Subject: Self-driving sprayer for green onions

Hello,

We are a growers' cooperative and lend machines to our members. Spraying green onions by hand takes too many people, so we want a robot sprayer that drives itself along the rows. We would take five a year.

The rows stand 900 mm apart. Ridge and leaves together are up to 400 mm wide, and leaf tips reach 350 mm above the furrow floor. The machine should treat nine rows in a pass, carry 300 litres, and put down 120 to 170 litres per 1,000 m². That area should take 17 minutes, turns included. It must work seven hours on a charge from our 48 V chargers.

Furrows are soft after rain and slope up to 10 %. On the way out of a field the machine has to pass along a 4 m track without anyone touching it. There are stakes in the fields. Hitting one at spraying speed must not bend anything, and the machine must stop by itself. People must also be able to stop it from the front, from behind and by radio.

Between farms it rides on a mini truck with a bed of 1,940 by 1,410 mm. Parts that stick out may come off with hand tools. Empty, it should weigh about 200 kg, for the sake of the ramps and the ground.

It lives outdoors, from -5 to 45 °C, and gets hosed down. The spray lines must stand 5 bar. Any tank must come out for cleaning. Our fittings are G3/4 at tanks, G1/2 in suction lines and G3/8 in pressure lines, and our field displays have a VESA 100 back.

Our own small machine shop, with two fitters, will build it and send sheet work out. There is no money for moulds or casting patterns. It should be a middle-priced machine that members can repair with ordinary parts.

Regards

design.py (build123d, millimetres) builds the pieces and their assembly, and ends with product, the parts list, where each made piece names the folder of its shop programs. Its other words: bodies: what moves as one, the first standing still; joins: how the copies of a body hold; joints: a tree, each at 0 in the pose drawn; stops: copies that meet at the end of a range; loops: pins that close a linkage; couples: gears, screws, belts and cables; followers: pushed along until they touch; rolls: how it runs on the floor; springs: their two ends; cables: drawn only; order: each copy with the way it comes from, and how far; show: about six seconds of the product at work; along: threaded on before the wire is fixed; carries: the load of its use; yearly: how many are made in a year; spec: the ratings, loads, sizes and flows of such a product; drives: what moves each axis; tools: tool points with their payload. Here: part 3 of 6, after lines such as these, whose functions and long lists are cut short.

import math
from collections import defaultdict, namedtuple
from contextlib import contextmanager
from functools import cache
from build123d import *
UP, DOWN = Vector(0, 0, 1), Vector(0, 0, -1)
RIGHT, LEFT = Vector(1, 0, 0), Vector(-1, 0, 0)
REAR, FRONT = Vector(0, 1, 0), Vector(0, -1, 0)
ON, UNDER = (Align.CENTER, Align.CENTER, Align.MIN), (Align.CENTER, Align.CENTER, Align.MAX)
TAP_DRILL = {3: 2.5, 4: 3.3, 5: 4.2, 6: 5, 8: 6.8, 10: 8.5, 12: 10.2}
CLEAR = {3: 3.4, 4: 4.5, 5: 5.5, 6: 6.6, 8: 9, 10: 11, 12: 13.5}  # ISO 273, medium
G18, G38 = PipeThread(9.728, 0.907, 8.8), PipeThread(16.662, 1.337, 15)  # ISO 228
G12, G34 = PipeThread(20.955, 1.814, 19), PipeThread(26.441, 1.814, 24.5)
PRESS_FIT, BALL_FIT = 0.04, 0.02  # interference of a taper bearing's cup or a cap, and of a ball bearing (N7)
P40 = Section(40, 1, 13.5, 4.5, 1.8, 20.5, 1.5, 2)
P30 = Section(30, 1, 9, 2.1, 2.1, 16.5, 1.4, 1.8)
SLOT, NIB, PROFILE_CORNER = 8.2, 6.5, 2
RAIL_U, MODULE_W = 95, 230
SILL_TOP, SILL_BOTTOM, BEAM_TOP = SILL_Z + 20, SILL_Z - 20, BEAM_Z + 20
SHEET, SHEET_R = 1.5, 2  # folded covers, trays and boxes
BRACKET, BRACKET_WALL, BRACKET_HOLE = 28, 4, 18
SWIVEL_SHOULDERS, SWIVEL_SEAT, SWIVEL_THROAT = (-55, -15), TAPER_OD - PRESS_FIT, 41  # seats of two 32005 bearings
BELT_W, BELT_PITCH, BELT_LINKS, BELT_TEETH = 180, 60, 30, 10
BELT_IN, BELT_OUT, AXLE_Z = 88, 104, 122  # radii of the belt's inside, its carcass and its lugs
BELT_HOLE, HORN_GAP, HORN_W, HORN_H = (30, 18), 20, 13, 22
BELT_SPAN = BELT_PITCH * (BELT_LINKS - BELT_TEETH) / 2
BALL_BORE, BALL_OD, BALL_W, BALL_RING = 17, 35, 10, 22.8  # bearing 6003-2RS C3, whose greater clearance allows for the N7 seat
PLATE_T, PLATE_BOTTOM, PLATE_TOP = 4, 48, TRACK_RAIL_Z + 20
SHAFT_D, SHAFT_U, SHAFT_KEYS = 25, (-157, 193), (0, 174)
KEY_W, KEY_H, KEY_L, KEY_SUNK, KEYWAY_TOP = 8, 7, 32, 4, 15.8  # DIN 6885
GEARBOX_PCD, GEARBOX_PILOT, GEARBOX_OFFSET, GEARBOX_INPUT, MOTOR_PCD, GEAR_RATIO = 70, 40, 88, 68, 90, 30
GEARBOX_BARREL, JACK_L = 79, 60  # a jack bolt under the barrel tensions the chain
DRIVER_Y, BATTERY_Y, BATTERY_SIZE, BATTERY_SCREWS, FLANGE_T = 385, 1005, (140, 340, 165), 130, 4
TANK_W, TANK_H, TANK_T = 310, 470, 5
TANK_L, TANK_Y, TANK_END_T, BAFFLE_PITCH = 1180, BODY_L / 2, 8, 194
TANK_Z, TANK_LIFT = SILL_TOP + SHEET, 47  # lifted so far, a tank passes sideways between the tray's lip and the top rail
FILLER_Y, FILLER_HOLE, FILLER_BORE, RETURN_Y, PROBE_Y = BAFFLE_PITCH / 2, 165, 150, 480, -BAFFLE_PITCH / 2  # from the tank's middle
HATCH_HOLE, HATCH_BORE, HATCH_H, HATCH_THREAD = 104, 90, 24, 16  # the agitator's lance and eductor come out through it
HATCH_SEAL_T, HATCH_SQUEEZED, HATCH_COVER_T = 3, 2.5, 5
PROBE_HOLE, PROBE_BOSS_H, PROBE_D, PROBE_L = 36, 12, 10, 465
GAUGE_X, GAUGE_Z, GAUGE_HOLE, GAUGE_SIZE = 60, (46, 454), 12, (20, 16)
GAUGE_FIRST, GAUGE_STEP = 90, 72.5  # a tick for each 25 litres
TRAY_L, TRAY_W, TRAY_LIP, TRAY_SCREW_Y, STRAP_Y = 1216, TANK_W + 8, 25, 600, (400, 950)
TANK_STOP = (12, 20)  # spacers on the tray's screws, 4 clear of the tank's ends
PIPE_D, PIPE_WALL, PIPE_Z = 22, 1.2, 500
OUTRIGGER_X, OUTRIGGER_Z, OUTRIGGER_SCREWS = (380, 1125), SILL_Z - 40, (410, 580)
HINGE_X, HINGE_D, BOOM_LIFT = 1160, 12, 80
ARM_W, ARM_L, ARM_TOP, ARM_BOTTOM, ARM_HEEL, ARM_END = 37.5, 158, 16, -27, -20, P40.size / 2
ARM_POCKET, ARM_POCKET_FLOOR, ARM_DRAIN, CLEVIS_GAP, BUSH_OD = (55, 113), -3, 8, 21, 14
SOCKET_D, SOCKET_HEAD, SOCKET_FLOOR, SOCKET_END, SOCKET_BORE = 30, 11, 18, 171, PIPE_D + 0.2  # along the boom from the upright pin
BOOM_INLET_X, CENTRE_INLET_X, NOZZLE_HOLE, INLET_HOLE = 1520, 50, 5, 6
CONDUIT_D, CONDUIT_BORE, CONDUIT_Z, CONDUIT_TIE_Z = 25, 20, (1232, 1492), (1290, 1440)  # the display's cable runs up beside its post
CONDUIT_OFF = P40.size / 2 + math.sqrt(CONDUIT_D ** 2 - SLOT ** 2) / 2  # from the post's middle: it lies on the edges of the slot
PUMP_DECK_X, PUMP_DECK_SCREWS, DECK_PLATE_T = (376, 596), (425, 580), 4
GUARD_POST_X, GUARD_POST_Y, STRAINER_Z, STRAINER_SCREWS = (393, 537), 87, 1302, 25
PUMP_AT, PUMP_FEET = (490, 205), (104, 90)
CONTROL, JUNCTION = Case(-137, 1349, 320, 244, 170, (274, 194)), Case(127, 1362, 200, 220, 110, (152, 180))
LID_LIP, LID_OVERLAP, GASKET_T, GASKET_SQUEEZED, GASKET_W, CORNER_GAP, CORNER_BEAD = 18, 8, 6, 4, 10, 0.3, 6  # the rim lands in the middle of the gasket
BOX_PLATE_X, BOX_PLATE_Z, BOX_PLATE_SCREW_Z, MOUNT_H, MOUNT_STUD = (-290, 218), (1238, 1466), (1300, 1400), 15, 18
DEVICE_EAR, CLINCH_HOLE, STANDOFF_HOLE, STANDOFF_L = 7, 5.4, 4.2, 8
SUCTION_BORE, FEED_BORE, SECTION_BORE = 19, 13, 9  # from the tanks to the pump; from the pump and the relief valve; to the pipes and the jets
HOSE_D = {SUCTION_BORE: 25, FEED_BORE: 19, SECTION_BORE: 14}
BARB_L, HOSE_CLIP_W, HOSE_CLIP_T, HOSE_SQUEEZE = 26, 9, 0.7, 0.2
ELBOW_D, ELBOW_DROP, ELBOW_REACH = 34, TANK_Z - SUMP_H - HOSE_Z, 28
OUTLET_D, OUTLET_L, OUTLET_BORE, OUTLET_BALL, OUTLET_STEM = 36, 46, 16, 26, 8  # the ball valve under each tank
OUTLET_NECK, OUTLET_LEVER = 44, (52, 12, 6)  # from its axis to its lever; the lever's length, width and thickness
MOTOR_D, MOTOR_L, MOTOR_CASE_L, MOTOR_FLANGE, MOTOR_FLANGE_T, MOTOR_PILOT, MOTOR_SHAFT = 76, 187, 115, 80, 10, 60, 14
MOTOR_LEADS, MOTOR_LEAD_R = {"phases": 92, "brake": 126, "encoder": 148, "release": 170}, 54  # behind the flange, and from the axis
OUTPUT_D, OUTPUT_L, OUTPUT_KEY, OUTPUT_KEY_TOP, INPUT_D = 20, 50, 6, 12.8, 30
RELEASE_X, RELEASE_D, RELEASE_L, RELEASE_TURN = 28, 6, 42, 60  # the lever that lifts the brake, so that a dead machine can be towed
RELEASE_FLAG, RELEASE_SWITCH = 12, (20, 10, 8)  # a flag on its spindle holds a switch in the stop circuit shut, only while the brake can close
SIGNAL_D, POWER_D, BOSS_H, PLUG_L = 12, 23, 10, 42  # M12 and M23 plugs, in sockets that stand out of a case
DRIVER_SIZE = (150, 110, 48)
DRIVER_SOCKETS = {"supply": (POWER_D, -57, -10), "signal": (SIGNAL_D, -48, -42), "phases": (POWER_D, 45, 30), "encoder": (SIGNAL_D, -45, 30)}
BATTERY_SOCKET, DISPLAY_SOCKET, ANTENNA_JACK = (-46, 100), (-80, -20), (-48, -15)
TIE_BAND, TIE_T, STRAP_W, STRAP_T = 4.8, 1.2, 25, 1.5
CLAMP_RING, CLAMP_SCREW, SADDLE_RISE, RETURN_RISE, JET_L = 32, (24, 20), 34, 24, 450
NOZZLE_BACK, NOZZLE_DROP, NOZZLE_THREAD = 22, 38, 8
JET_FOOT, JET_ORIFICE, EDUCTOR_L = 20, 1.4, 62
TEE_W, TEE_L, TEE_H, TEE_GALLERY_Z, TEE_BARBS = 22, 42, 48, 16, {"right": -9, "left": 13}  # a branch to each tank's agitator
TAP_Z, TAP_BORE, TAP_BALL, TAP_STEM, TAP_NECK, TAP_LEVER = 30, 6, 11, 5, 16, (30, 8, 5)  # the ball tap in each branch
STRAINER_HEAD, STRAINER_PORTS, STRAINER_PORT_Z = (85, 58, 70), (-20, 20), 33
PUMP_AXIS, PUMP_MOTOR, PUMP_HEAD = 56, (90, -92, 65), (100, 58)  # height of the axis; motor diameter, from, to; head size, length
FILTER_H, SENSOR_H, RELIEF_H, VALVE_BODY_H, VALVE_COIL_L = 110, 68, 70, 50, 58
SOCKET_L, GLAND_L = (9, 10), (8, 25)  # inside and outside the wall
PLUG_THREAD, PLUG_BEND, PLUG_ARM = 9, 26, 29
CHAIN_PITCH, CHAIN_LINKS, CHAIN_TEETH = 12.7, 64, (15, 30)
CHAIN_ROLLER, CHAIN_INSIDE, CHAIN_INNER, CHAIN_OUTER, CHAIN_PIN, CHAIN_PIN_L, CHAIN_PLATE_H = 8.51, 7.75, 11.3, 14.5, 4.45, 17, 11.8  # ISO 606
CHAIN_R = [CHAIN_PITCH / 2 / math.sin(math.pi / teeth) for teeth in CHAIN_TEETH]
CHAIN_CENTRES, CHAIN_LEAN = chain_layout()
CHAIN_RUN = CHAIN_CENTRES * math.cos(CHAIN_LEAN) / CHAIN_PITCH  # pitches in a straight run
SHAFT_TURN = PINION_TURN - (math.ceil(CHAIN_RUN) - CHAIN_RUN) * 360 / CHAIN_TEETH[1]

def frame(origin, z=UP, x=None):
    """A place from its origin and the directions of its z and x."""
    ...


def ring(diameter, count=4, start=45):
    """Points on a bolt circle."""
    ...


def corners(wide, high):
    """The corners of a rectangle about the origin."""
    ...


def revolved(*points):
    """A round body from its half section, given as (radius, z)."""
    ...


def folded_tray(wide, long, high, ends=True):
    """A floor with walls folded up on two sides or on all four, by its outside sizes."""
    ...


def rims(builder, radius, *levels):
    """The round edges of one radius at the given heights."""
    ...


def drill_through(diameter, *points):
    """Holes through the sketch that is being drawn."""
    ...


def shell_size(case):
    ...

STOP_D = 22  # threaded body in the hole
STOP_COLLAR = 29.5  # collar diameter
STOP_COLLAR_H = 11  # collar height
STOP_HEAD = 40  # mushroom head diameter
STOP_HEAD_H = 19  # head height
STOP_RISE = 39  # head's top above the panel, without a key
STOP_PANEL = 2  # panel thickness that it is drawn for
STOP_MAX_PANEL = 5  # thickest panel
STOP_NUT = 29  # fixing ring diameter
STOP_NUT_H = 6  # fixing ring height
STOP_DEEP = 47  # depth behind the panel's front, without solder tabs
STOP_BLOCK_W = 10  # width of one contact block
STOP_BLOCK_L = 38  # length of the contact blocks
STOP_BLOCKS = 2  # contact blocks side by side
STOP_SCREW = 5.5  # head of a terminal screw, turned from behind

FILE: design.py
def make_stop_button_head():
    with BuildPart() as head:
        with Locations((0, 0, STOP_RISE - STOP_HEAD_H / 2)):
            Cylinder(STOP_HEAD / 2, STOP_HEAD_H)
        fillet(head.edges().group_by(Axis.Z)[-1], 0.5 * STOP_HEAD_H)
        fillet(head.edges().group_by(Axis.Z)[0], 1.5)
        with Locations((0, 0, STOP_COLLAR_H - 0.8)):
            Cylinder(0.41 * STOP_D, STOP_RISE - STOP_COLLAR_H - 2, align=(Align.CENTER, Align.CENTER, Align.MIN))
        with BuildSketch(Plane.XY.offset(STOP_RISE)):  # arrows that show the way to turn
            for a in (0, 120, 240):
                SlotArc(CenterArc((0, 0), 0.19 * STOP_HEAD, a, 60), 0.035 * STOP_HEAD)
                with Locations(Location((0.19 * STOP_HEAD * math.cos(math.radians(a)), 0.19 * STOP_HEAD * math.sin(math.radians(a)), 0), (0, 0, a + 30))):
                    RegularPolygon(0.07 * STOP_HEAD, 3)
        extrude(amount=-0.7, mode=Mode.SUBTRACT)
    return head.part


def make_stop_button_nut():
    with BuildPart() as nut:
        with Locations((0, 0, -STOP_PANEL - STOP_NUT_H / 2)):
            Cylinder(STOP_NUT / 2, STOP_NUT_H)
            with PolarLocations(STOP_NUT / 2, 12):
                Cylinder(0.05 * STOP_NUT, STOP_NUT_H, mode=Mode.SUBTRACT)
            Cylinder(STOP_D / 2, STOP_NUT_H, mode=Mode.SUBTRACT)
    return nut.part


def make_stop_button_contacts():
    top = -STOP_MAX_PANEL - STOP_NUT_H - 2
    with BuildPart() as contacts:
        with Locations((0, 0, top - 3)):
            Box(STOP_COLLAR, STOP_COLLAR, 6)  # coupling on the body's end
        fillet(contacts.edges().filter_by(Axis.Z), 2)
        with Locations((0, 0, (top - 6 - STOP_DEEP) / 2)):
            with GridLocations(STOP_BLOCK_W, 0, STOP_BLOCKS, 1):
                Box(STOP_BLOCK_W - 0.3, STOP_BLOCK_L, STOP_DEEP + top - 6)
        with GridLocations(STOP_BLOCK_W, STOP_BLOCK_L, STOP_BLOCKS, 2):
            with Locations((0, 0, 8 - STOP_DEEP)):
                Box(4.5, 12, 4.5, mode=Mode.SUBTRACT)  # the wire goes in at the block's end
        with GridLocations(STOP_BLOCK_W, STOP_BLOCK_L - 10, STOP_BLOCKS, 2):
            with Locations((0, 0, -STOP_DEEP)):
                Cylinder(STOP_SCREW / 2 + 0.5, 6, mode=Mode.SUBTRACT)
            with Locations((0, 0, 2.2 - STOP_DEEP)):
                Cylinder(STOP_SCREW / 2, 2.4)  # terminal screw, sunk
            with Locations((0, 0, 1 - STOP_DEEP)):
                Box(STOP_SCREW, 1, 1.6, mode=Mode.SUBTRACT)
    return contacts.part


VALVE_D = 20.955  # thread, major diameter
VALVE_BORE = 10  # bore
VALVE_L = 48  # length, end to end
VALVE_DEEP = 11  # depth of the female thread
VALVE_MALE = 10.5  # length of the male thread
VALVE_AF = 25  # both hexagons, across flats
VALVE_BALL = 14.0  # ball diameter
VALVE_STEM = 5  # stem diameter
VALVE_H = 30  # from the pipe's axis to the handle's top
VALVE_REACH = 26  # length of the T handle


def make_tank_valve_body():
    with BuildPart() as body:
        with BuildSketch(Plane.YZ.offset(VALVE_MALE - VALVE_L / 2)):
            Circle(VALVE_AF / 2 - 0.5)
        extrude(amount=VALVE_L - VALVE_MALE - 1)
        with BuildSketch(Plane.YZ.offset(VALVE_L / 2)):
            RegularPolygon(VALVE_AF / 2, 6, major_radius=False)
        extrude(amount=-VALVE_DEEP - 2)
        with BuildSketch(Plane.YZ.offset(VALVE_MALE - VALVE_L / 2)):  # a second hexagon, to screw the male end in
            RegularPolygon(VALVE_AF / 2, 6, major_radius=False)
        extrude(amount=5)
        with BuildSketch(Plane.YZ.offset(-VALVE_L / 2)):
            Circle(VALVE_D / 2)
        extrude(amount=VALVE_MALE + 1)
        chamfer(body.edges().group_by(Axis.X)[0], 0.06 * VALVE_D)
        Cylinder(VALVE_STEM / 2 + 2.5, 0.62 * VALVE_H, align=(Align.CENTER, Align.CENTER, Align.MIN))  # the stem's neck
        with Locations(Rotation(0, 90, 0)):
            Cylinder(VALVE_BORE / 2, VALVE_L, mode=Mode.SUBTRACT)
        with Locations(Location(((VALVE_L - VALVE_DEEP) / 2, 0, 0), (0, 90, 0))):
            Cylinder(VALVE_D / 2, VALVE_DEEP, mode=Mode.SUBTRACT)
        Sphere(VALVE_BALL / 2 + 0.15, mode=Mode.SUBTRACT)
        Cylinder(VALVE_STEM / 2 + 0.1, VALVE_H, align=(Align.CENTER, Align.CENTER, Align.MIN), mode=Mode.SUBTRACT)
    return body.part


def make_tank_valve_handle():
    low = 0.62 * VALVE_H + 0.3
    with BuildPart() as handle:
        Sphere(VALVE_BALL / 2)
        Cylinder(VALVE_STEM / 2, low + 1, align=(Align.CENTER, Align.CENTER, Align.MIN))
        with Locations(Rotation(0, 90, 0)):
            Cylinder(VALVE_BORE / 2, VALVE_L, mode=Mode.SUBTRACT)
        with BuildSketch(Plane.XY.offset(low)):
            Circle(VALVE_STEM / 2 + 2.5)
            SlotOverall(VALVE_REACH, 5.5)
        extrude(amount=VALVE_H - low)
        fillet(handle.faces().sort_by(Axis.Z)[-1].edges(), 0.8)
        with Locations((0, 0, VALVE_H)):  # the screw that holds it on the stem
            Cylinder(2.2, 2.4, mode=Mode.SUBTRACT)
            with Locations((0, 0, -0.7)):
                Cylinder(2, 1.2)
                Box(2.6, 0.6, 1.4, mode=Mode.SUBTRACT)
    return handle.part


BUSH_BORE = 12  # shaft diameter
BUSH_L = 12  # length in all, flange included
BUSH_FLANGE = 20  # flange diameter
BUSH_T = 1  # flange thickness
BUSH_CH = 0.8  # length of the lead-in outside


def make_hinge_bush():
    with BuildPart() as bush:
        with Locations((0, 0, BUSH_T - BUSH_L)):
            Cylinder(BUSH_OD / 2, BUSH_L, align=(Align.CENTER, Align.CENTER, Align.MIN))
        chamfer(bush.edges().filter_by(GeomType.CIRCLE).sort_by(Axis.Z)[0], BUSH_CH, BUSH_CH * math.tan(math.radians(30)), reference=bush.faces().filter_by(GeomType.CYLINDER)[0])
        Cylinder(BUSH_FLANGE / 2, BUSH_T, align=(Align.CENTER, Align.CENTER, Align.MIN))
        Cylinder(BUSH_BORE / 2, 3 * BUSH_L, mode=Mode.SUBTRACT)
        rims = bush.edges().filter_by(GeomType.CIRCLE)
        chamfer(rims.group_by(Axis.Z)[-1].sort_by(SortBy.RADIUS)[0], 0.3 * BUSH_T)
        fillet(rims.group_by(Axis.Z)[-1].sort_by(SortBy.RADIUS)[-1], 0.2 * BUSH_T)
    return bush.part


EYE_SCREW_D = 6  # shoulder diameter, h8
EYE_SCREW_L = 30  # shoulder length, +0.25 / 0
EYE_SCREW_M = 5  # thread, major diameter
EYE_SCREW_PITCH = 0.8  # thread pitch
EYE_SCREW_B = 9.5  # thread length below the shoulder, neck included
EYE_SCREW_NECK = 3.86  # neck diameter between thread and shoulder
EYE_SCREW_NECKW = 2.4  # neck length, without thread
EYE_SCREW_RELIEF = 2  # grinding relief under the head, where the shoulder doesn't guide
EYE_SCREW_HEAD = 10  # head diameter
EYE_SCREW_K = 4.5  # head height
EYE_SCREW_HEX = 3  # hexagon socket, across flats
EYE_SCREW_SOCKET = 2.4  # socket depth


def make_eye_screw():
    down = (Align.CENTER, Align.CENTER, Align.MAX)
    with BuildPart() as screw:
        with Locations((0, 0, EYE_SCREW_L + EYE_SCREW_K)):
            Cylinder(EYE_SCREW_HEAD / 2, EYE_SCREW_K, align=down)
        chamfer(screw.edges().group_by(Axis.Z)[-1], 0.04 * EYE_SCREW_HEAD)
        with BuildSketch(Plane.XY.offset(EYE_SCREW_L + EYE_SCREW_K)):
            RegularPolygon(EYE_SCREW_HEX / 2, 6, major_radius=False)
        extrude(amount=-EYE_SCREW_SOCKET, mode=Mode.SUBTRACT)
        with Locations((0, 0, EYE_SCREW_L)):
            Cylinder(0.47 * EYE_SCREW_D, EYE_SCREW_RELIEF, align=down)
        with Locations((0, 0, EYE_SCREW_L - EYE_SCREW_RELIEF)):
            Cylinder(EYE_SCREW_D / 2, EYE_SCREW_L - EYE_SCREW_RELIEF, align=down)  # the ground shoulder
        chamfer(screw.edges().group_by(Axis.Z)[0], 0.03 * EYE_SCREW_D)
        Cylinder(EYE_SCREW_NECK / 2, EYE_SCREW_NECKW, align=down)
        with Locations((0, 0, -EYE_SCREW_NECKW)):
            Cylinder(EYE_SCREW_M / 2, EYE_SCREW_B - EYE_SCREW_NECKW, align=down)  # the thread, at its major diameter
        chamfer(screw.edges().group_by(Axis.Z)[0], 0.6 * EYE_SCREW_PITCH)
    return screw.part


# ======== Standard parts ========

CAP_HEAD = {5: (8.5, 5, 4), 6: (10, 6, 5), 8: (13, 8, 6), 10: (16, 10, 8), 12: (18, 12, 10)}  # ISO 4762: diameter, height, key
BUTTON_HEAD = {3: (5.7, 1.65, 2), 4: (7.6, 2.2, 2.5), 6: (10.5, 3.3, 4), 8: (14, 4.4, 5), 10: (17.5, 5.5, 6)}  # ISO 7380
LOCK_NUT = {6: (10, 5.2, 7), 8: (13, 6.8, 9.2), 12: (18, 10.8, 14.4), 16: (24, 14.8, 19.6)}  # ISO 7040: flats, hexagon, overall
BOLT_HEAD = {6: (10, 4), 8: (13, 5.3), 12: (18, 7.5)}  # ISO 4017: flats, height
WASHER = {6: (6.4, 12, 1.6), 8: (8.4, 16, 1.6), 12: (13, 24, 2.5)}  # ISO 7089
HEAVY_WASHER = {6: (6.4, 17, 3), 8: (8.4, 23, 4), 12: (13, 35, 5), 16: (17, 40, 6)}  # DIN 6340
THICK_WASHER, WIDE_WASHER = (8.4, 21, 4), (9, 28, 3)  # DIN 7349 and DIN 440, for M8
SPRING_NUT = (44, 11, 4)  # self-locking slotted nut M30 x 1.5: diameter, height, slots


def hexagon(flats, z0, z1):
    with BuildPart() as prism:
        with BuildSketch(Plane.XY.offset(z0)):
            RegularPolygon(flats / 2, 6, major_radius=False)
        extrude(amount=z1 - z0)
    return prism.part


def tube(bore, outside, z0, z1):
    return revolved((bore / 2, z0), (outside / 2, z0), (outside / 2, z1), (bore / 2, z1))


def socket_screw(d, length, head, key):
    """A shank below z = 0 under a head, whose half section runs from the rim to the top."""
    top = head[-1][1]
    with BuildPart() as screw:
        add(revolved((0, -length), (d / 2, -length), (d / 2, min(0, head[0][1])), *head, (0, top)))
        add(hexagon(key, top - 0.6 * key, top), mode=Mode.SUBTRACT)
    return screw.part


def make_cap_screw(d, length):
    across, high, key = CAP_HEAD[d]
    return socket_screw(d, length, [(across / 2, 0), (across / 2, high)], key)


def make_button_screw(d, length):
    across, high, key = BUTTON_HEAD[d]
    return socket_screw(d, length, [(across / 2, 0), (across / 2, 0.15 * high), (0.45 * across, 0.4 * high), (0.65 * key, high)], key)


def make_countersunk_screw(d, length):
    return socket_screw(d, length, [(d / 2 + 0.01, -0.62 * d), (1.12 * d, 0)], 2.5)


def make_set_screw(d, length):
    with BuildPart() as screw:
        Cylinder(d / 2, length, align=UNDER)
        chamfer(rims(screw, d / 2, -length), 0.6)
        add(hexagon(d / 2, -d / 2, 0), mode=Mode.SUBTRACT)
    return screw.part


def make_hexagon_bolt(d, length):
    with BuildPart() as bolt:
        add(hexagon(BOLT_HEAD[d][0], 0, BOLT_HEAD[d][1]))
        Cylinder(d / 2, length, align=UNDER)
    return bolt.part


def make_threaded_rod(d, length):
    with BuildPart() as rod:
        Cylinder(d / 2, length, align=UNDER)
    return rod.part


def make_nut(d):
    with BuildPart() as nut:
        add(hexagon(LOCK_NUT[d][0], 0, LOCK_NUT[d][1]))
        Hole(d / 2)
    return nut.part


def make_lock_nut(d):
    flats, low, high = LOCK_NUT[d]
    with BuildPart() as nut:
        add(make_nut(d))
        add(revolved((d / 2, low), (0.47 * flats, low), (0.4 * flats, high), (d / 2, high)))
    return nut.part


def make_washer(d):
    bore, outside, thick = WASHER[d]
    return tube(bore, outside, 0, thick)


def make_nylon_washer(d):
    return make_washer(d)


def make_heavy_washer(d):
    bore, outside, thick = HEAVY_WASHER[d]
    with BuildPart() as washer:
        add(tube(bore, outside, 0, thick))
        fillet(rims(washer, outside / 2, thick), 0.2 * thick)
    return washer.part


def make_thick_washer():
    return tube(*THICK_WASHER[:2], 0, THICK_WASHER[2])


def make_wide_washer():
    return tube(*WIDE_WASHER[:2], 0, WIDE_WASHER[2])


def make_spring_nut():
    across, high, slots = SPRING_NUT
    with BuildPart() as nut:
        add(revolved((SOCKET_D / 2, 0), (across / 2, 0), (across / 2, high - 4), (across / 2 - 3, high - 3), (across / 2 - 3, high), (SOCKET_D / 2, high)))
        with PolarLocations(across / 2, slots, 45):
            Box(4, 5, high, align=ON, mode=Mode.SUBTRACT)
    return nut.part


def make_parallel_key():
    with BuildPart() as key:
        with BuildSketch():
            SlotOverall(KEY_L, KEY_W)
        extrude(amount=KEY_H)
        chamfer(key.faces().sort_by(Axis.Z)[0].edges() + key.faces().sort_by(Axis.Z)[-1].edges(), 0.3)
    return key.part


def make_ball_bearing_inner_ring():
    return tube(BALL_BORE, BALL_RING, 0, BALL_W)


def make_ball_bearing_outer_ring():
    return tube(BALL_RING + 0.2, BALL_OD, 0, BALL_W)


def make_clinch_nut():
    return revolved((2, -0.9), (CLINCH_HOLE / 2, -0.9), (CLINCH_HOLE / 2, 0), (3.95, 0), (3.95, 2), (2, 2))


def make_standoff():
    return tube(3, STANDOFF_HOLE, 0, STANDOFF_L)


def make_cable_gland():
    inside, outside = GLAND_L
    with BuildPart() as gland:
        add(revolved((0, -inside), (8, -inside), (8, 0), (7.6, 0), (7.6, 5.5), (10.6, 5.5), (10.6, 19), (7.6, outside), (0, outside)))
        add(hexagon(19, 0, 3.5))
        Hole(4.6)
    return gland.part


def make_box_vent():
    return revolved((0, -GLAND_L[0]), (8, -GLAND_L[0]), (8, 0), (10.5, 0), (10.5, 6), (8, 9), (0, 9))


def corner_bead(case):
    """Sealant in a box's corner, whose inside faces meet on the z axis."""
    wide, high = shell_size(case)
    with BuildPart() as bead:
        with BuildSketch(Plane.XY.offset(SHEET)):
            Polygon((0, 0), (-CORNER_BEAD, 0), (0, -CORNER_BEAD), align=None)
        extrude(amount=case.depth - SHEET)
        with Locations((SHEET - wide / 2, SHEET - high / 2)):
            add(folded_tray(wide, high, case.depth), mode=Mode.SUBTRACT)
    return bead.part


def make_control_sealant():
    return corner_bead(CONTROL)


def make_junction_sealant():
    return corner_bead(JUNCTION)


def panel_nut(d, flats, high):
    with BuildPart() as nut:
        add(hexagon(flats, 0, high))
        Hole(d / 2)
    return nut.part


def make_panel_nut_m12():
    return panel_nut(12, 17, 4)


def make_panel_nut_m16():
    return panel_nut(16, 19, 3)


def make_panel_nut_m22():
    return panel_nut(22, 27, 4)


# ======== Fittings for the profiles ========

def make_corner_bracket():
    """Die-cast; its legs lie along x and z."""
    with BuildPart() as bracket:
        with BuildSketch(Plane.XZ):
            Polygon((0, 0), (BRACKET, 0), (BRACKET, BRACKET_WALL), (BRACKET_WALL, BRACKET), (0, BRACKET), align=None)
        extrude(amount=BRACKET / 2, both=True)
        with Locations((BRACKET_WALL, 0, BRACKET_WALL)):
            Box(BRACKET, BRACKET - 5, BRACKET, align=(Align.MIN, Align.CENTER, Align.MIN), mode=Mode.SUBTRACT)
        with Locations(frame((BRACKET_HOLE, 0, 0)), frame((0, 0, BRACKET_HOLE), RIGHT)):
            Cylinder(CLEAR[6] / 2, BRACKET_WALL, align=ON, mode=Mode.SUBTRACT)
    return bracket.part


def end_cap(section):
    """Its peg is pushed into the core."""
    with BuildPart() as cap:
        with BuildSketch():
            RectangleRounded(section.size, section.size, PROFILE_CORNER)
        extrude(amount=3)
        chamfer(cap.faces().sort_by(Axis.Z)[-1].edges(), 0.8)
        Cylinder((TAP_DRILL[8] + 2 * PRESS_FIT) / 2, 10, align=UNDER)
    return cap.part


def make_end_cap_40():
    return end_cap(P40)


def make_end_cap_30():
    return end_cap(P30)


def band(points, width, thickness):
    """A closed strap round a convex outline."""
    with BuildPart() as strap:
        with BuildSketch():
            inside = Polygon(*points, align=None, mode=Mode.PRIVATE)
            offset(inside, thickness)
            add(inside, mode=Mode.SUBTRACT)
        extrude(amount=width / 2, both=True)
    return strap.part


def cable_tie(*bundle, under=()):
    """Round a 40 profile, and over the given points round what runs beside it or under it."""
    with BuildPart() as tie:
        add(band([(-20, 20), (-20, -20), *under, (20, -20), *bundle], TIE_BAND, TIE_T))
        with Locations((-23, 10)):
            Box(6, 8, 7.5)
    return tie.part


def make_post_tie():
    """For the cables that run down behind a front post."""
    return cable_tie((64, 27), (64, 33), (38, 35), (22, 35))


def make_rail_tie():
    """For cables along one side of a profile."""
    return cable_tie((26, -16), (26, 16), (20, 20))


def make_hose_tie():
    """For the pump's two hoses on a top rail."""
    return cable_tie((24, 36), (19, 44), (10, 46), (-16, 40), (-21, 34), (-21, 25))


def make_boom_tie():
    """For a boom's hose, and the cables of its actuator and its trip switch."""
    return cable_tie((20, 20), (17, 31), (10, 35), (-20, 31))


def make_beam_tie():
    """For the left boom's hose, the left tank's and a trip switch's cable, on the rear beam."""
    return cable_tie((20, 41), (13, 48), (2, 48), (-4, 42), under=[(-17, -31), (-10, -35), (-4, -34), (20, -26)])


def make_conduit():
    return tube(CONDUIT_BORE, CONDUIT_D, *CONDUIT_Z)


def make_conduit_tie():
    """For the conduit on the display's post."""
    far = CONDUIT_OFF + CONDUIT_D / 2
    return cable_tie((far - 5, -11), (far, -4), (far, 4), (far - 5, 11), (20, 20))


def make_rubber_mount():
    # The rubber and its two studded plates are one piece
    return revolved((0, -MOUNT_STUD), (3, -MOUNT_STUD), (3, 0), (10, 0), (10, MOUNT_H), (3, MOUNT_H), (3, MOUNT_H + MOUNT_STUD), (0, MOUNT_H + MOUNT_STUD))

def make_heel_buffer():
    high = HINGE_X + ARM_HEEL - OUTRIGGER_X[1]
    return revolved((0, -20), (4, -20), (4, 0), (12.5, 0), (12.5, high - 1), (11.5, high), (0, high))


def make_grease_cap():
    """Rubber; its two barbed rings are pressed into the swivel housing, up to the bead."""
    r, wall = SWIVEL_SEAT / 2, 2.5
    barbs = [point for z in (-9, -5) for point in ((r, z), (r + 0.5, z + 2.5), (r, z + 2.5))]
    return revolved((r - wall, -9), *barbs, (r, 0), (r + 3, 0), (r + 3, 3), (r, 3), (r, 17), (r - 6, 23), (0, 23), (0, 23 - wall), (r - 7, 23 - wall), (r - wall, 16))


# ======== Crawler drive ========

def belt_place(along):
    """A place on the belt's loop, from under the sprocket rearward; -y points outward."""
    wrap = BELT_PITCH * BELT_TEETH / 2
    back, along = divmod(along % (2 * (BELT_SPAN + wrap)), BELT_SPAN + wrap)
    run, turn = min(along, BELT_SPAN), 180 * max(0, along - BELT_SPAN) / wrap
    return Location((BELT_SPAN - run if back else run, 0), 180 * back + turn)


def make_rubber_track():
    """About the sprocket's axis, with x rearward and y up: drive holes, guide horns on the cores, and staggered lugs."""
    first = (SHAFT_TURN * BELT_TEETH / 360 + 0.5) * BELT_PITCH
    holes = [belt_place(first + k * BELT_PITCH) for k in range(BELT_LINKS)]
    cores = [belt_place(first + (k + 0.5) * BELT_PITCH) for k in range(BELT_LINKS)]
    with BuildPart() as belt:
        with BuildSketch():
            with Locations((BELT_SPAN / 2, 0)):
                SlotCenterToCenter(BELT_SPAN, 2 * BELT_OUT)
                SlotCenterToCenter(BELT_SPAN, 2 * BELT_IN, mode=Mode.SUBTRACT)
        extrude(amount=BELT_W / 2, both=True)
        with BuildSketch(Plane.XY.offset(HORN_GAP / 2), Plane.XY.offset(-HORN_GAP / 2 - HORN_W)):
            with Locations(*cores):
                Polygon((-11, -BELT_IN - 1), (11, -BELT_IN - 1), (5, HORN_H - BELT_IN), (-5, HORN_H - BELT_IN), align=None)
        extrude(amount=HORN_W)
        for places, start in ((cores, BELT_HOLE[1] / 2 + 3), (holes, -BELT_W / 2)):
            with BuildSketch(Plane.XY.offset(start)):
                with Locations(*places):
                    Polygon((-8, -AXLE_Z - 1), (8, -AXLE_Z - 1), (14, 3 - BELT_OUT), (-14, 3 - BELT_OUT), align=None)
                with Locations((BELT_SPAN / 2, 0)):
                    SlotCenterToCenter(BELT_SPAN, 2 * AXLE_Z, mode=Mode.INTERSECT)
            extrude(amount=BELT_W / 2 - BELT_HOLE[1] / 2 - 3)
        with Locations(*[hole * Pos(0, -BELT_OUT) for hole in holes]):
            Box(BELT_HOLE[0], 40, BELT_HOLE[1], mode=Mode.SUBTRACT)
    return belt.part


def chain_pins():
    """The pins, from the pinion at the origin down the rear run and round the chain wheel on +x."""
    lean, (small, large) = math.degrees(CHAIN_LEAN), CHAIN_R
    wrap = CHAIN_TEETH[1] * (0.5 - lean / 180)
    wheel = Vector(CHAIN_CENTRES, 0)
    pins = []
    for s in range(CHAIN_LINKS):
        if s < CHAIN_RUN:
            pins.append(Vector(s * CHAIN_PITCH, small).rotate(Axis.Z, -lean))
        elif s < CHAIN_RUN + wrap:
            pins.append(wheel + Vector(0, large).rotate(Axis.Z, -lean - (s - CHAIN_RUN) * 360 / CHAIN_TEETH[1]))
        elif s < 2 * CHAIN_RUN + wrap:
            pins.append(wheel - Vector((s - CHAIN_RUN - wrap) * CHAIN_PITCH, large).rotate(Axis.Z, lean))
        else:
            pins.append(Vector(0, -small).rotate(Axis.Z, lean - (s - 2 * CHAIN_RUN - wrap) * 360 / CHAIN_TEETH[0]))
    return pins


def make_chain():
    pins = chain_pins()
    links = [Location((a + b) / 2, math.degrees(math.atan2(b.Y - a.Y, b.X - a.X))) for a, b in zip(pins, pins[1:] + pins[:1])]
    with BuildPart() as chain:
        for places, inside, outside in ((links[::2], CHAIN_INSIDE, CHAIN_INNER), (links[1::2], CHAIN_INNER + 0.2, CHAIN_OUTER)):
            with BuildSketch(Plane.XY.offset(inside / 2), Plane.XY.offset(-outside / 2)):
                with Locations(*places):
                    SlotCenterToCenter(CHAIN_PITCH, CHAIN_PLATE_H)
            extrude(amount=(outside - inside) / 2)
        with Locations(*pins):
            Cylinder(CHAIN_ROLLER / 2, CHAIN_INSIDE)
            Cylinder(CHAIN_PIN / 2, CHAIN_PIN_L)
    return chain.part


def chain_sprocket(teeth, radius, bore, hub, length, key, key_top):
    """The teeth lie about z = 0 and the hub on +z; keyway and a tooth gap on +x, the set screw on +y."""
    wide, seat = 7.2, 0.505 * CHAIN_ROLLER
    with BuildPart() as wheel:
        with BuildSketch(Plane.XY.offset(-wide / 2)):
            Circle(radius + 2.6)
            with PolarLocations(radius, teeth):
                Circle(seat, mode=Mode.SUBTRACT)
                Polygon((-2.15, -0.866 * seat), (6, -8.4), (6, 8.4), (-2.15, 0.866 * seat), align=None, mode=Mode.SUBTRACT)
        extrude(amount=wide)
        Cylinder(hub / 2, length - wide / 2, align=ON)
        Hole(bore / 2)
        Box(key_top, key, 3 * length, align=(Align.MIN, Align.CENTER, Align.CENTER), mode=Mode.SUBTRACT)
        with Locations(frame((0, 0, length / 2), REAR)):
            Cylinder(3, hub, align=ON, mode=Mode.SUBTRACT)
    return wheel.part


PINION_HUB, CHAIN_WHEEL_HUB = (45, 28), (50, 36)  # diameter, length


def make_pinion():
    return chain_sprocket(CHAIN_TEETH[0], CHAIN_R[0], OUTPUT_D, *PINION_HUB, OUTPUT_KEY, OUTPUT_KEY_TOP)


def make_chain_wheel():
    return chain_sprocket(CHAIN_TEETH[1], CHAIN_R[1], SHAFT_D, *CHAIN_WHEEL_HUB, KEY_W, KEYWAY_TOP)


def output_section(room=0):
    """Shaft, planet carrier and bevel gear about z, with the mounting face on z = 0."""
    shaft, back = OUTPUT_D / 2 + room / 10, -GEARBOX_OFFSET
    return revolved((0, OUTPUT_L), (shaft, OUTPUT_L), (shaft, room / 5 - 20), (26 + room, room / 5 - 20), (26 + room, -44 - room / 5), (12 + room / 10, -44 - room / 5),
                    (12 + room / 10, back + 27 + room), (20 + room, back + 27 + room), (20 + room, back + 20.5), (12, back + 12.5 - room), (0, back + 12.5 - room))


def input_section(room=0):
    """Coupling and bevel pinion about z, with the crossing of the axes on z = 0."""
    sleeve, end = INPUT_D / 2 + room / 10, GEARBOX_INPUT - 5 + 6 * room
    collar = [(sleeve, 48 + room / 10), (21 + room, 48 + room / 10), (21 + room, 36 - room / 10), (sleeve, 36 - room / 10)]
    return revolved((0, end), (sleeve, end), *collar, (sleeve, 27 + room), (20 + room, 27 + room), (20 + room, 20.5), (12, 12.5 - room), (0, 12.5 - room))


def make_gearbox_case():
    """The output axis is z; the motor comes from +x."""
    crossing = frame((0, 0, -GEARBOX_OFFSET), RIGHT, UP)
    with BuildPart() as case:
        with Locations(crossing):
            Box(MOTOR_FLANGE, MOTOR_FLANGE, MOTOR_FLANGE)
            chamfer(case.edges(), 3)
            Cylinder(33, GEARBOX_INPUT, align=ON)
        with BuildSketch(Plane(crossing).offset(GEARBOX_INPUT)):
            RectangleRounded(MOTOR_FLANGE, MOTOR_FLANGE, 6)
            drill_through(5, *ring(MOTOR_PCD))
        extrude(amount=-12)
        Cylinder(GEARBOX_BARREL / 2, GEARBOX_OFFSET, align=UNDER)
        Cylinder(GEARBOX_PILOT / 2, PLATE_T, align=ON)
        add(output_section(1), mode=Mode.SUBTRACT)
        with Locations(crossing):
            add(input_section(1), mode=Mode.SUBTRACT)
            with Locations((0, 0, GEARBOX_INPUT)):
                Cylinder(MOTOR_PILOT / 2 + 0.02, 4, align=UNDER, mode=Mode.SUBTRACT)
        with Locations(*ring(GEARBOX_PCD)):
            Cylinder(3, 14, align=UNDER, mode=Mode.SUBTRACT)
    return case.part


def make_gearbox_output():
    with BuildPart() as output:
        add(output_section())
        with BuildSketch(Plane.YZ):
            with Locations((0, OUTPUT_L - 15)):
                SlotOverall(26, OUTPUT_KEY, rotation=90)
        extrude(amount=OUTPUT_KEY_TOP - 0.3)
    return output.part


def make_gearbox_input():
    with BuildPart() as coupling:
        add(input_section())
        with Locations((0, 0, GEARBOX_INPUT)):
            Cylinder(MOTOR_SHAFT / 2, 32, align=UNDER, mode=Mode.SUBTRACT)
            Box(9.3, 5, 32, align=(Align.MIN, Align.CENTER, Align.MAX), mode=Mode.SUBTRACT)
    return coupling.part


def motor_leads(*names):
    """Glands on top of the motor."""
    with Locations(*[frame((MOTOR_D / 2 - 1, 0, -MOTOR_LEADS[name]), RIGHT) for name in names]):
        Cylinder(9, MOTOR_LEAD_R - MOTOR_D / 2 + 1, align=ON)


def make_motor_case():
    """The flange's face is on z = 0, the shaft points to +z and x is up."""
    with BuildPart() as case:
        with BuildSketch():
            RectangleRounded(MOTOR_FLANGE, MOTOR_FLANGE, 6)
            drill_through(CLEAR[5], *ring(MOTOR_PCD))
        extrude(amount=-MOTOR_FLANGE_T)
        Cylinder(MOTOR_D / 2, MOTOR_CASE_L, align=UNDER)
        Cylinder(MOTOR_PILOT / 2, 3, align=ON)
        motor_leads("phases")
        add(tube(0, MOTOR_D - 7, 10 - MOTOR_CASE_L, -14), mode=Mode.SUBTRACT)
        Hole(MOTOR_SHAFT / 2 + 0.05)
    return case.part


def make_motor_stator():
    return revolved((22.6, -90), (25, -90), (25, -101), (32, -101), (32, -90), (MOTOR_D / 2 - 3.5, -90), (MOTOR_D / 2 - 3.5, -30),
                    (32, -30), (32, -19), (25, -19), (25, -30), (22.6, -30))


def make_motor_rotor():
    shaft = MOTOR_SHAFT / 2
    with BuildPart() as rotor:
        add(revolved((0, 30), (shaft, 30), (shaft, -14.1), (10, -14.1), (10, -30), (22, -30), (22, -90), (10, -90), (10, 10.1 - MOTOR_CASE_L),
                     (shaft, 10.1 - MOTOR_CASE_L), (shaft, -150), (4, -150), (4, -170), (0, -170)))
        with BuildSketch(Plane.YZ):
            with Locations((0, 18)):
                SlotOverall(20, 5, rotation=90)
        extrude(amount=9)
    return rotor.part


def make_motor_brake():
    return tube(MOTOR_SHAFT + 0.2, 66, -MOTOR_CASE_L - 33, -MOTOR_CASE_L)


def make_motor_encoder():
    with BuildPart() as encoder:
        add(tube(MOTOR_SHAFT + 1, 44, -MOTOR_CASE_L - 37, -MOTOR_CASE_L - 33))
        add(tube(8.2, 44, -MOTOR_CASE_L - 58, -MOTOR_CASE_L - 37))
    return encoder.part


def make_motor_cover():
    with BuildPart() as cover:
        add(tube(0, MOTOR_D, -MOTOR_L, -MOTOR_CASE_L))
        fillet(rims(cover, MOTOR_D / 2, -MOTOR_L), 4)
        motor_leads("brake", "encoder", "release")
        add(tube(0, MOTOR_D - 5, 3 - MOTOR_L, -MOTOR_CASE_L), mode=Mode.SUBTRACT)
        with Locations((RELEASE_X, 0, -MOTOR_L)):
            Cylinder(RELEASE_D / 2 + 0.05, 3, align=ON, mode=Mode.SUBTRACT)
    return cover.part


def make_brake_lever():
    """On a cam spindle that passes the motor's cover, whose outside is z = 0."""
    with BuildPart() as lever:
        Cylinder(RELEASE_D / 2, MOTOR_L - MOTOR_CASE_L - 33.1, align=ON)
        add(tube(0, RELEASE_D + 4, 3.1, 6))
        with BuildSketch(Plane.XY.offset(6)):
            with Locations(((RELEASE_D / 2 - RELEASE_FLAG) / 2, 0)):
                SlotOverall(RELEASE_FLAG + RELEASE_D / 2, RELEASE_D)
        extrude(amount=3)
        Cylinder(RELEASE_D / 2, 1, align=UNDER)
        with BuildSketch(Plane.XY.offset(-0.1)):
            with Locations((RELEASE_L / 2, 0)):
                SlotCenterToCenter(RELEASE_L, 2 * RELEASE_D)
        extrude(amount=-RELEASE_D)
    return lever.part


def make_release_switch():
    """Inside the motor's cover, whose outside is z = 0; its plunger is drawn pressed in by the flag."""
    long, _, high = RELEASE_SWITCH
    with BuildPart() as switch:
        with Locations((0, 0, 3)):
            Box(*RELEASE_SWITCH, align=ON)
        with Locations(frame((long / 2, 0, 3 + high / 2), RIGHT)):
            Cylinder(2, RELEASE_X - RELEASE_FLAG - long / 2, align=ON)
    return switch.part


def socket_bosses(d, *places):
    """Keyed sockets that stand out of a case, each with the thread for its plug."""
    with Locations(*places):
        add(revolved((0, 0), (d / 2 + 2, 0), (d / 2 + 2, BOSS_H), (d / 2, BOSS_H), (d / 2, BOSS_H - PLUG_THREAD), (0, BOSS_H - PLUG_THREAD)))


def driver_socket(name):
    return Pos(*DRIVER_SOCKETS[name][1:], DRIVER_SIZE[2])


def battery_socket():
    return frame((BATTERY_SOCKET[0], -BATTERY_SIZE[1] / 2, BATTERY_SOCKET[1]), FRONT, UP)


def eared_case(size, screws, d, thickness=FLANGE_T, corner=4):
    """A case that stands on z = 0, with a strip under it out to each screw."""
    with BuildPart() as case:
        with BuildSketch():
            RectangleRounded(*size[:2], corner)
        extrude(amount=size[2])
        chamfer(case.faces().sort_by(Axis.Z)[-1].edges(), corner / 2)
        with BuildSketch():
            for x, y in screws:
                with Locations((0, y)):
                    RectangleRounded(2 * abs(x) + 2.2 * d, 3 * d, 2)
            drill_through(CLEAR[d], *screws)
        extrude(amount=thickness)
    return case.part


def make_motor_driver():
    with BuildPart() as driver:
        add(eared_case(DRIVER_SIZE, [(-RAIL_U, 0), (RAIL_U, 0)], 6))
        with Locations(*[(x, 0, DRIVER_SIZE[2]) for x in range(-18, 19, 6)]):
            Box(3, DRIVER_SIZE[1], 12, align=UNDER, mode=Mode.SUBTRACT)  # cooling fins
        for name, (d, _, _) in DRIVER_SOCKETS.items():
            socket_bosses(d, driver_socket(name))
    return driver.part


def make_battery():
    with BuildPart() as battery:
        add(eared_case(BATTERY_SIZE, corners(2 * RAIL_U, 2 * BATTERY_SCREWS), 6, corner=8))
        with Locations((0, 0, BATTERY_SIZE[2] - 30)):  # the seam under the lid
            Box(BATTERY_SIZE[0] + 2, BATTERY_SIZE[1] + 2, 1.5, mode=Mode.SUBTRACT)
            Box(BATTERY_SIZE[0] - 6, BATTERY_SIZE[1] - 6, 1.5)
        socket_bosses(POWER_D, battery_socket())
    return battery.part


# ======== Spray circuit ========

def barb(bore, *places):
    """Hose tails that stand on the given places; each takes its waterway from whatever lies 12 mm behind it."""
    r = bore / 2
    teeth = [point for z in (8, 14, 20) for point in ((r, z), (r + 0.6, z))]
    with Locations(*places):
        add(revolved((0, -2), (r, -2), *teeth, (r, BARB_L), (0, BARB_L)))
        add(tube(0, bore - 3, -12, BARB_L), mode=Mode.SUBTRACT)


def make_hose_end(bore):
    # The length of a hose that lies on a barb is a piece of its own
    return tube(bore, HOSE_D[bore], 2, BARB_L)


def make_hose_clip(bore):
    """Drawn tight over the barb's teeth, with the worm on -x."""
    inside, middle = HOSE_D[bore] - 2 * HOSE_SQUEEZE, BARB_L / 2 - 2
    with BuildPart() as clip:
        add(tube(inside, inside + 2 * HOSE_CLIP_T, middle - HOSE_CLIP_W / 2, middle + HOSE_CLIP_W / 2))
        with Locations(frame((-inside / 2 - 3.6, 0, middle), REAR)):
            Cylinder(3.5, 16)
    return clip.part


def male_port(thread, flats, length=10):
    """A pipe thread below z = 0 under a hexagon."""
    Cylinder(thread.d / 2, length, align=UNDER)
    add(hexagon(flats, 0, 7))


def make_tank_strap():
    """Round tank, tray and sills, with its cam buckle on top; y is up from the tank's floor."""
    half = [(MODULE_W / 2, SILL_BOTTOM - TANK_Z), (TRAY_W / 2, -SHEET), (TRAY_W / 2, TRAY_LIP), (TANK_W / 2, TANK_H)]
    with BuildPart() as strap:
        add(band(half + [(-x, y) for x, y in reversed(half)], STRAP_W, STRAP_T))
        with Locations((0, TANK_H + 6)):
            Box(50, 12, STRAP_W + 8)
    return strap.part


def make_tank_stop():
    return tube(6.4, TANK_STOP[0], 0, TANK_STOP[1])


def make_filler_neck():
    """Three lugs in its bore carry the basket."""
    r, bore = FILLER_HOLE / 2, FILLER_BORE / 2
    with BuildPart() as neck:
        add(revolved((bore, -TANK_T), (r - 0.3, -TANK_T), (r - 0.3, 0), (r + 12, 0), (r + 12, 5), (r, 5), (r, 32), (bore, 32)))
        with Locations((0, 0, 20)), PolarLocations(bore - 1, 3):
            Box(7, 12, 6, align=UNDER)
    return neck.part


def make_filler_basket():
    """Its rim passes between the top rails."""
    r = FILLER_BORE / 2 - 5.5
    return revolved((0, -120), (r - 8, -120), (r, 20), (r + 4.5, 20), (r + 4.5, 22), (r - 1.5, 22), (r - 9.5, -118.5), (0, -118.5))


def make_filler_lid():
    r = FILLER_HOLE / 2
    with BuildPart() as lid:
        add(revolved((r, 12), (r + 7, 12), (r + 7, 36), (r, 42), (0, 46), (0, 32), (r, 32)))
        with PolarLocations(r + 9, 20):
            Cylinder(4.5, 46, align=ON, mode=Mode.SUBTRACT)
    return lid.part


def make_sight_gauge():
    """Translucent; it lies on z = 0 with y up from the tank's underside, and its two spigots pass the wall."""
    (wide, proud), (low, high) = GAUGE_SIZE, GAUGE_Z
    with BuildPart() as gauge:
        with Locations((0, (low + high) / 2)):
            Box(wide, high - low + wide, proud, align=ON)
            with Locations((0, 0, proud / 2)):
                Box(wide - 5, high - low + wide / 2, proud - 5, mode=Mode.SUBTRACT)
        with Locations((0, low), (0, high)):
            Cylinder(GAUGE_HOLE / 2 - 0.1, TANK_END_T, align=UNDER)
            add(tube(0, GAUGE_HOLE / 2, -TANK_END_T, proud / 2), mode=Mode.SUBTRACT)
        with Locations(*[(0, GAUGE_FIRST + k * GAUGE_STEP, proud) for k in range(6)]):
            Box(wide, 1.5, 0.6, align=UNDER, mode=Mode.SUBTRACT)
    return gauge.part


def jet_port():
    return frame((0, 10, RETURN_RISE), REAR)


def eductor_port():
    return frame((0, -JET_FOOT / 2, JET_FOOT / 2 - JET_L), FRONT)


def make_hatch_neck():
    """Welded into the tank's top; a rim keeps the seal in place and centres the cover."""
    r, bore, seat = HATCH_HOLE / 2, HATCH_BORE / 2, HATCH_HOLE / 2 - 2
    return revolved((bore, -TANK_T), (r - 0.3, -TANK_T), (r - 0.3, 0), (r + 10, 0), (r + 10, 5), (r, 5), (r, HATCH_H + 5), (seat, HATCH_H + 5), (seat, HATCH_H), (bore, HATCH_H))


def make_hatch_seal():
    return tube(HATCH_BORE + 1, HATCH_HOLE - 5, 0, HATCH_SEAL_T)


def make_hatch_ring():
    """Draws the lance's cover down on the seal; z = 0 is the tank's top."""
    r, cover = HATCH_HOLE / 2, HATCH_H + HATCH_SQUEEZED + HATCH_COVER_T
    with BuildPart() as nut:
        add(revolved((r, cover - HATCH_THREAD - 2.5), (r + 7, cover - HATCH_THREAD - 2.5), (r + 7, cover + 2), (r + 4, cover + 5), (HATCH_BORE / 2 - 1, cover + 5),
                     (HATCH_BORE / 2 - 1, cover), (r, cover)))
        with PolarLocations(r + 9, 16):
            Cylinder(4.5, 2 * cover, align=ON, mode=Mode.SUBTRACT)
    return nut.part


def make_return_jet():
    """A lance that hangs from the hatch's cover, which lies on z = 0, and leads liquid at spray pressure down to the eductor."""
    foot, cover = JET_FOOT / 2, HATCH_HOLE / 2 - 2.3
    with BuildPart() as jet:
        add(revolved((0, -JET_L), (foot, -JET_L), (foot, JET_FOOT - JET_L), (7, JET_FOOT - JET_L), (7, 0), (cover, 0), (cover, HATCH_COVER_T),
                     (10, HATCH_COVER_T), (10, RETURN_RISE + 10), (0, RETURN_RISE + 10)))
        add(tube(0, 8, 4 - JET_L, RETURN_RISE + 4), mode=Mode.SUBTRACT)
        barb(SECTION_BORE, jet_port())
        with Locations(eductor_port()):
            Cylinder(G18.d / 2, foot, align=UNDER, mode=Mode.SUBTRACT)
    return jet.part


def make_eductor():
    """A jet that draws four times its own flow through the windows of a venturi."""
    with BuildPart() as eductor:
        male_port(G18, 14, 7)
        add(revolved((0, 7), (6, 7), (13, 22), (8, 34), (11, EDUCTOR_L), (9, EDUCTOR_L), (5, 34), (10, 22), (4, 12), (2, 20), (0, 20)))
        with Locations((0, 0, 12)), PolarLocations(10, 3):
            Box(12, 9, 10, align=ON, mode=Mode.SUBTRACT)
        add(tube(0, 5, -7, 9), mode=Mode.SUBTRACT)
        Hole(JET_ORIFICE / 2)
    return eductor.part


def hose_tail(bore):
    with BuildPart() as tail:
        male_port(G12, 24, 9)
        barb(bore, Pos(0, 0, 7))
        Hole(bore / 2 - 1.5)
    return tail.part


def make_hose_tail():
    return hose_tail(FEED_BORE)


def make_suction_tail():
    return hose_tail(SUCTION_BORE)


def elbow_port():
    return frame((ELBOW_REACH, 0, ELBOW_DROP), RIGHT)


def make_sump_elbow():
    """Screws in with z pointing down; its body swivels, and its G3/4 socket lies toward +x."""
    with BuildPart() as elbow:
        male_port(G34, 32, 12)
        Cylinder(ELBOW_D / 2 - 3, ELBOW_DROP + ELBOW_D / 2 - 3, align=ON)
        with Locations(elbow_port()):
            Cylinder(ELBOW_D / 2, ELBOW_REACH, align=UNDER)
            Cylinder(G34.d / 2, 14, align=UNDER, mode=Mode.SUBTRACT)
            Cylinder(SUCTION_BORE / 2, ELBOW_REACH, align=UNDER, mode=Mode.SUBTRACT)
        add(tube(0, SUCTION_BORE, -12, ELBOW_DROP + SUCTION_BORE / 2), mode=Mode.SUBTRACT)
    return elbow.part


def outlet_stem():
    """In the middle of the ball, with z along the stem and x along the flow."""
    return frame((0, 0, OUTLET_L / 2 + 3), RIGHT, UP)


def make_outlet_valve_body():
    """Screws into the elbow, with the flow along z; its ball's seats are drawn with it."""
    with BuildPart() as body:
        male_port(G34, 32, 12)
        add(tube(0, OUTLET_D, 7, OUTLET_L))
        chamfer(rims(body, OUTLET_D / 2, OUTLET_L), 2)
        barb(SUCTION_BORE, Pos(0, 0, OUTLET_L))
        with Locations(outlet_stem()):
            Cylinder(OUTLET_STEM, OUTLET_NECK, align=ON)
            Sphere(OUTLET_BALL / 2 + 0.1, mode=Mode.SUBTRACT)
            Cylinder(OUTLET_STEM / 2 + 0.05, OUTLET_NECK, align=ON, mode=Mode.SUBTRACT)
        Hole(OUTLET_BORE / 2)
    return body.part


def make_outlet_valve_lever():
    """Ball, stem and lever; open, the lever lies along the hose."""
    long, wide, thick = OUTLET_LEVER
    with BuildPart() as lever:
        Sphere(OUTLET_BALL / 2)
        Cylinder(OUTLET_STEM / 2, OUTLET_NECK + 1, align=ON)
        with BuildSketch(Plane.XY.offset(OUTLET_NECK + 0.2)):
            Circle(OUTLET_STEM)
            with Locations((long / 2, 0)):
                SlotOverall(long, wide)
        extrude(amount=thick)
        with Locations(frame((0, 0, 0), RIGHT)):
            Cylinder(OUTLET_BORE / 2, OUTLET_BALL, mode=Mode.SUBTRACT)
    return lever.part


def strainer_ports():
    return [frame((x, 0, STRAINER_PORT_Z), REAR) for x in STRAINER_PORTS]


def make_strainer_head():
    """Its back lies on y = 0, with the screws on z = 0."""
    wide, deep, high = STRAINER_HEAD
    with BuildPart() as head:
        with Locations((0, -deep / 2, -12)):
            Box(wide, deep, high, align=ON)
        fillet(head.edges(), 5)
        with Locations(*[frame((x, 0, 0), FRONT) for x in (-STRAINER_SCREWS, STRAINER_SCREWS)]):
            Cylinder(3, 11, align=ON, mode=Mode.SUBTRACT)
        barb(SUCTION_BORE, *strainer_ports())
        with Locations((0, -deep / 2, -12)):
            Cylinder(22, high - 12, align=ON, mode=Mode.SUBTRACT)
    return head.part


def make_strainer_bowl():
    return revolved((0, -86), (17, -86), (24, -78), (24, -12), (27, -12), (27, 0), (22, 0), (22, 12), (19, 12), (19, -76), (0, -82))


def pump_ports():
    """The inlet on top of the head, facing forward, and the outlet in its end."""
    start = PUMP_MOTOR[2]
    inlet_z = STRAINER_Z + STRAINER_PORT_Z - BEAM_TOP - DECK_PLATE_T - MOUNT_H
    return frame((0, start + 8, inlet_z), FRONT), frame((0, start + PUMP_HEAD[1], PUMP_AXIS), REAR)


def make_pump_motor():
    diameter, front, rear = PUMP_MOTOR
    with BuildPart() as motor:
        with Locations(frame((0, front, PUMP_AXIS), REAR)):
            Cylinder(diameter / 2, rear - front, align=ON)
        fillet(motor.edges().filter_by(GeomType.CIRCLE).sort_by(Axis.Y)[0], 6)
        with BuildSketch():
            RectangleRounded(PUMP_FEET[0] + 22, PUMP_FEET[1] + 22, 10)
            drill_through(CLEAR[6], *corners(*PUMP_FEET))
        extrude(amount=FLANGE_T)
        Box(40, PUMP_FEET[1], PUMP_AXIS, align=ON)
    return motor.part


def make_pump_head():
    size, length = PUMP_HEAD
    inlet, outlet = pump_ports()
    with BuildPart() as head:
        with BuildSketch(Plane.XZ.offset(-PUMP_MOTOR[2])):
            with Locations((0, PUMP_AXIS)):
                RectangleRounded(size, size, 22)
        extrude(amount=-length)
        with Locations(inlet.position + REAR * 15 + UP * 15):
            Box(30, 30, inlet.position.Z + 15 - PUMP_AXIS, align=UNDER)
        barb(SUCTION_BORE, inlet)
        barb(FEED_BORE, outlet)
    return head.part


def make_pressure_filter():
    with BuildPart() as body:
        male_port(G38, 22)
        add(revolved((0, 7), (15, 7), (19, 12), (19, 80), (20, 80), (20, 96), (10, FILTER_H), (0, FILTER_H)))
        add(tube(0, 9, -10, FILTER_H - 5), mode=Mode.SUBTRACT)
        barb(FEED_BORE, Pos(0, 0, FILTER_H))
    return body.part


def sensor(thread, flats):
    with BuildPart() as body:
        male_port(thread, flats)
        add(revolved((0, 7), (11, 7), (11, 48), (7.5, 50), (7.5, SENSOR_H), (0, SENSOR_H)))
    return body.part


def make_pressure_sensor():
    return sensor(G38, 22)


def make_level_sensor():
    """Its rod hangs near the tank's middle, where a slope doesn't change the level."""
    with BuildPart() as probe:
        add(sensor(G34, 32))
        Cylinder(PROBE_D / 2, PROBE_L, align=UNDER)
    return probe.part


def make_probe_boss():
    r = PROBE_HOLE / 2
    return revolved((G34.d / 2, -TANK_T), (r - 0.2, -TANK_T), (r - 0.2, 0), (r + 8, 0), (r + 8, 4), (r + 1, 4), (r + 1, PROBE_BOSS_H), (G34.d / 2, PROBE_BOSS_H))


def make_probe_plug():
    with BuildPart() as plug:
        male_port(G34, 32)
    return plug.part


def tee_ports():
    return [Pos(0, y, TEE_H) for y in TEE_BARBS.values()]


def tap_stem(side):
    """In the middle of the ball, with x along the flow and z along the stem, on the side of the tank that it feeds."""
    return frame((0, TEE_BARBS[side], TAP_Z), RIGHT * SIDES[side], UP)


def make_agitator_tee():
    """The seats of its two balls are drawn with it."""
    near, far = TEE_BARBS.values()
    with BuildPart() as tee:
        male_port(G38, 22)
        with Locations((0, (near + far) / 2, 7)):
            Box(TEE_W, TEE_L, TEE_H - 7, align=ON)
        add(tube(0, 9, -10, TEE_GALLERY_Z), mode=Mode.SUBTRACT)
        with Locations(frame((0, near, TEE_GALLERY_Z), REAR)):
            Cylinder(4, far - near, align=ON, mode=Mode.SUBTRACT)
        barb(SECTION_BORE, *tee_ports())
        with Locations(*tee_ports()):
            Cylinder(TAP_BORE / 2, TEE_H - TEE_GALLERY_Z, align=UNDER, mode=Mode.SUBTRACT)
        with Locations(*map(tap_stem, TEE_BARBS)):
            Cylinder(TAP_STEM, TAP_NECK, align=ON)
            Cylinder(TAP_STEM / 2 + 0.05, TAP_NECK, align=ON, mode=Mode.SUBTRACT)
            Sphere(TAP_BALL / 2 + 0.1, rotation=(0, 0, 90), mode=Mode.SUBTRACT)
    return tee.part


def make_agitator_tap():
    """Ball, stem and lever; open, the lever lies along the hose. It is shut with its tank's outlet valve, or the agitator would fill that tank from the other."""
    long, wide, thick = TAP_LEVER
    with BuildPart() as tap:
        Sphere(TAP_BALL / 2)
        Cylinder(TAP_STEM / 2, TAP_NECK + 1, align=ON)
        with BuildSketch(Plane.XY.offset(TAP_NECK + 0.2)):
            Circle(TAP_STEM)
            with Locations((long / 2, 0)):
                SlotOverall(long, wide)
        extrude(amount=thick)
        with Locations(frame((0, 0, 0), RIGHT)):
            Cylinder(TAP_BORE / 2, TAP_BALL, mode=Mode.SUBTRACT)
    return tap.part


def relief_port():
    return frame((0, 21, 45), REAR)


def make_relief_valve():
    with BuildPart() as valve:
        male_port(G38, 22)
        with Locations((0, 0, 7)):
            Box(32, 42, RELIEF_H - 7, align=ON)
        with Locations(frame((-16, 0, 38), LEFT)):  # the knob that sets the pressure is one with the body
            add(revolved((0, 0), (9, 0), (9, 8), (15, 8), (15, 22), (0, 22)))
        add(tube(0, 9, -10, 30), mode=Mode.SUBTRACT)
        barb(FEED_BORE, relief_port())
    return valve.part


def make_section_valve():
    """Screws in with z pointing down; the coil lies toward +x."""
    with BuildPart() as valve:
        male_port(G38, 22)
        with Locations((0, 0, 7)):
            Box(32, 32, VALVE_BODY_H - 7, align=ON)
        with Locations(frame((0, 0, 28), RIGHT)):
            Cylinder(15, VALVE_COIL_L, align=ON)
        add(tube(0, 9, -10, 20), mode=Mode.SUBTRACT)
        barb(SECTION_BORE, Pos(0, 0, VALVE_BODY_H))
    return valve.part


def make_flush_plug():
    with BuildPart() as plug:
        Cylinder(G38.d / 2, 12, align=UNDER)
        Cylinder(11, 3, align=ON)
        add(hexagon(8, -4, 3), mode=Mode.SUBTRACT)
    return plug.part


def clamp_ring(wide=20):
    """A hinged ring round a pipe along x, with the lug that its screw draws shut."""
    with Locations(frame((0, 0, 0), RIGHT)):
        Cylinder(CLAMP_RING / 2, wide)
    with Locations((0, CLAMP_RING / 2 + 2, 0)):
        Box(12, 10, 14)
    with Locations(frame((0, 0, 0), RIGHT)):
        Cylinder(PIPE_D / 2, 2 * wide, mode=Mode.SUBTRACT)


def make_nozzle_body():
    """Fed from the pipe's side, toward -y."""
    with BuildPart() as body:
        with Locations(frame((0, 0, 0), FRONT)):  # the anti-drip valve lies at the end of the feed
            Cylinder(7.5, NOZZLE_BACK + 18, align=ON)
        with Locations((0, -NOZZLE_BACK)):
            add(revolved((0, 9), (8, 9), (8, -NOZZLE_DROP), (G38.d / 2, -NOZZLE_DROP), (G38.d / 2, -NOZZLE_DROP - NOZZLE_THREAD), (0, -NOZZLE_DROP - NOZZLE_THREAD)))
        clamp_ring()
        with Locations(frame((0, 0, 0), FRONT)):
            Cylinder(NOZZLE_HOLE / 2, NOZZLE_BACK + 6, align=ON, mode=Mode.SUBTRACT)
        with Locations((0, -NOZZLE_BACK, 4)):
            Cylinder(NOZZLE_HOLE / 2 + 0.1, NOZZLE_DROP + NOZZLE_THREAD + 4, align=UNDER, mode=Mode.SUBTRACT)
    return body.part


def make_nozzle_tip():
    return revolved((2.5, -NOZZLE_THREAD), (G38.d / 2, -NOZZLE_THREAD), (G38.d / 2, 0), (11, 0), (11, -12), (6, -12), (4, -19), (0.5, -19), (0.5, -15), (2.5, -12))


def saddle_port():
    return frame((-8, 0, SADDLE_RISE), LEFT)


def make_inlet_saddle():
    with BuildPart() as saddle:
        Cylinder(8, SADDLE_RISE + 8, align=ON)
        clamp_ring()
        Cylinder(INLET_HOLE / 2, SADDLE_RISE + 3, align=ON, mode=Mode.SUBTRACT)
        barb(SECTION_BORE, saddle_port())
    return saddle.part
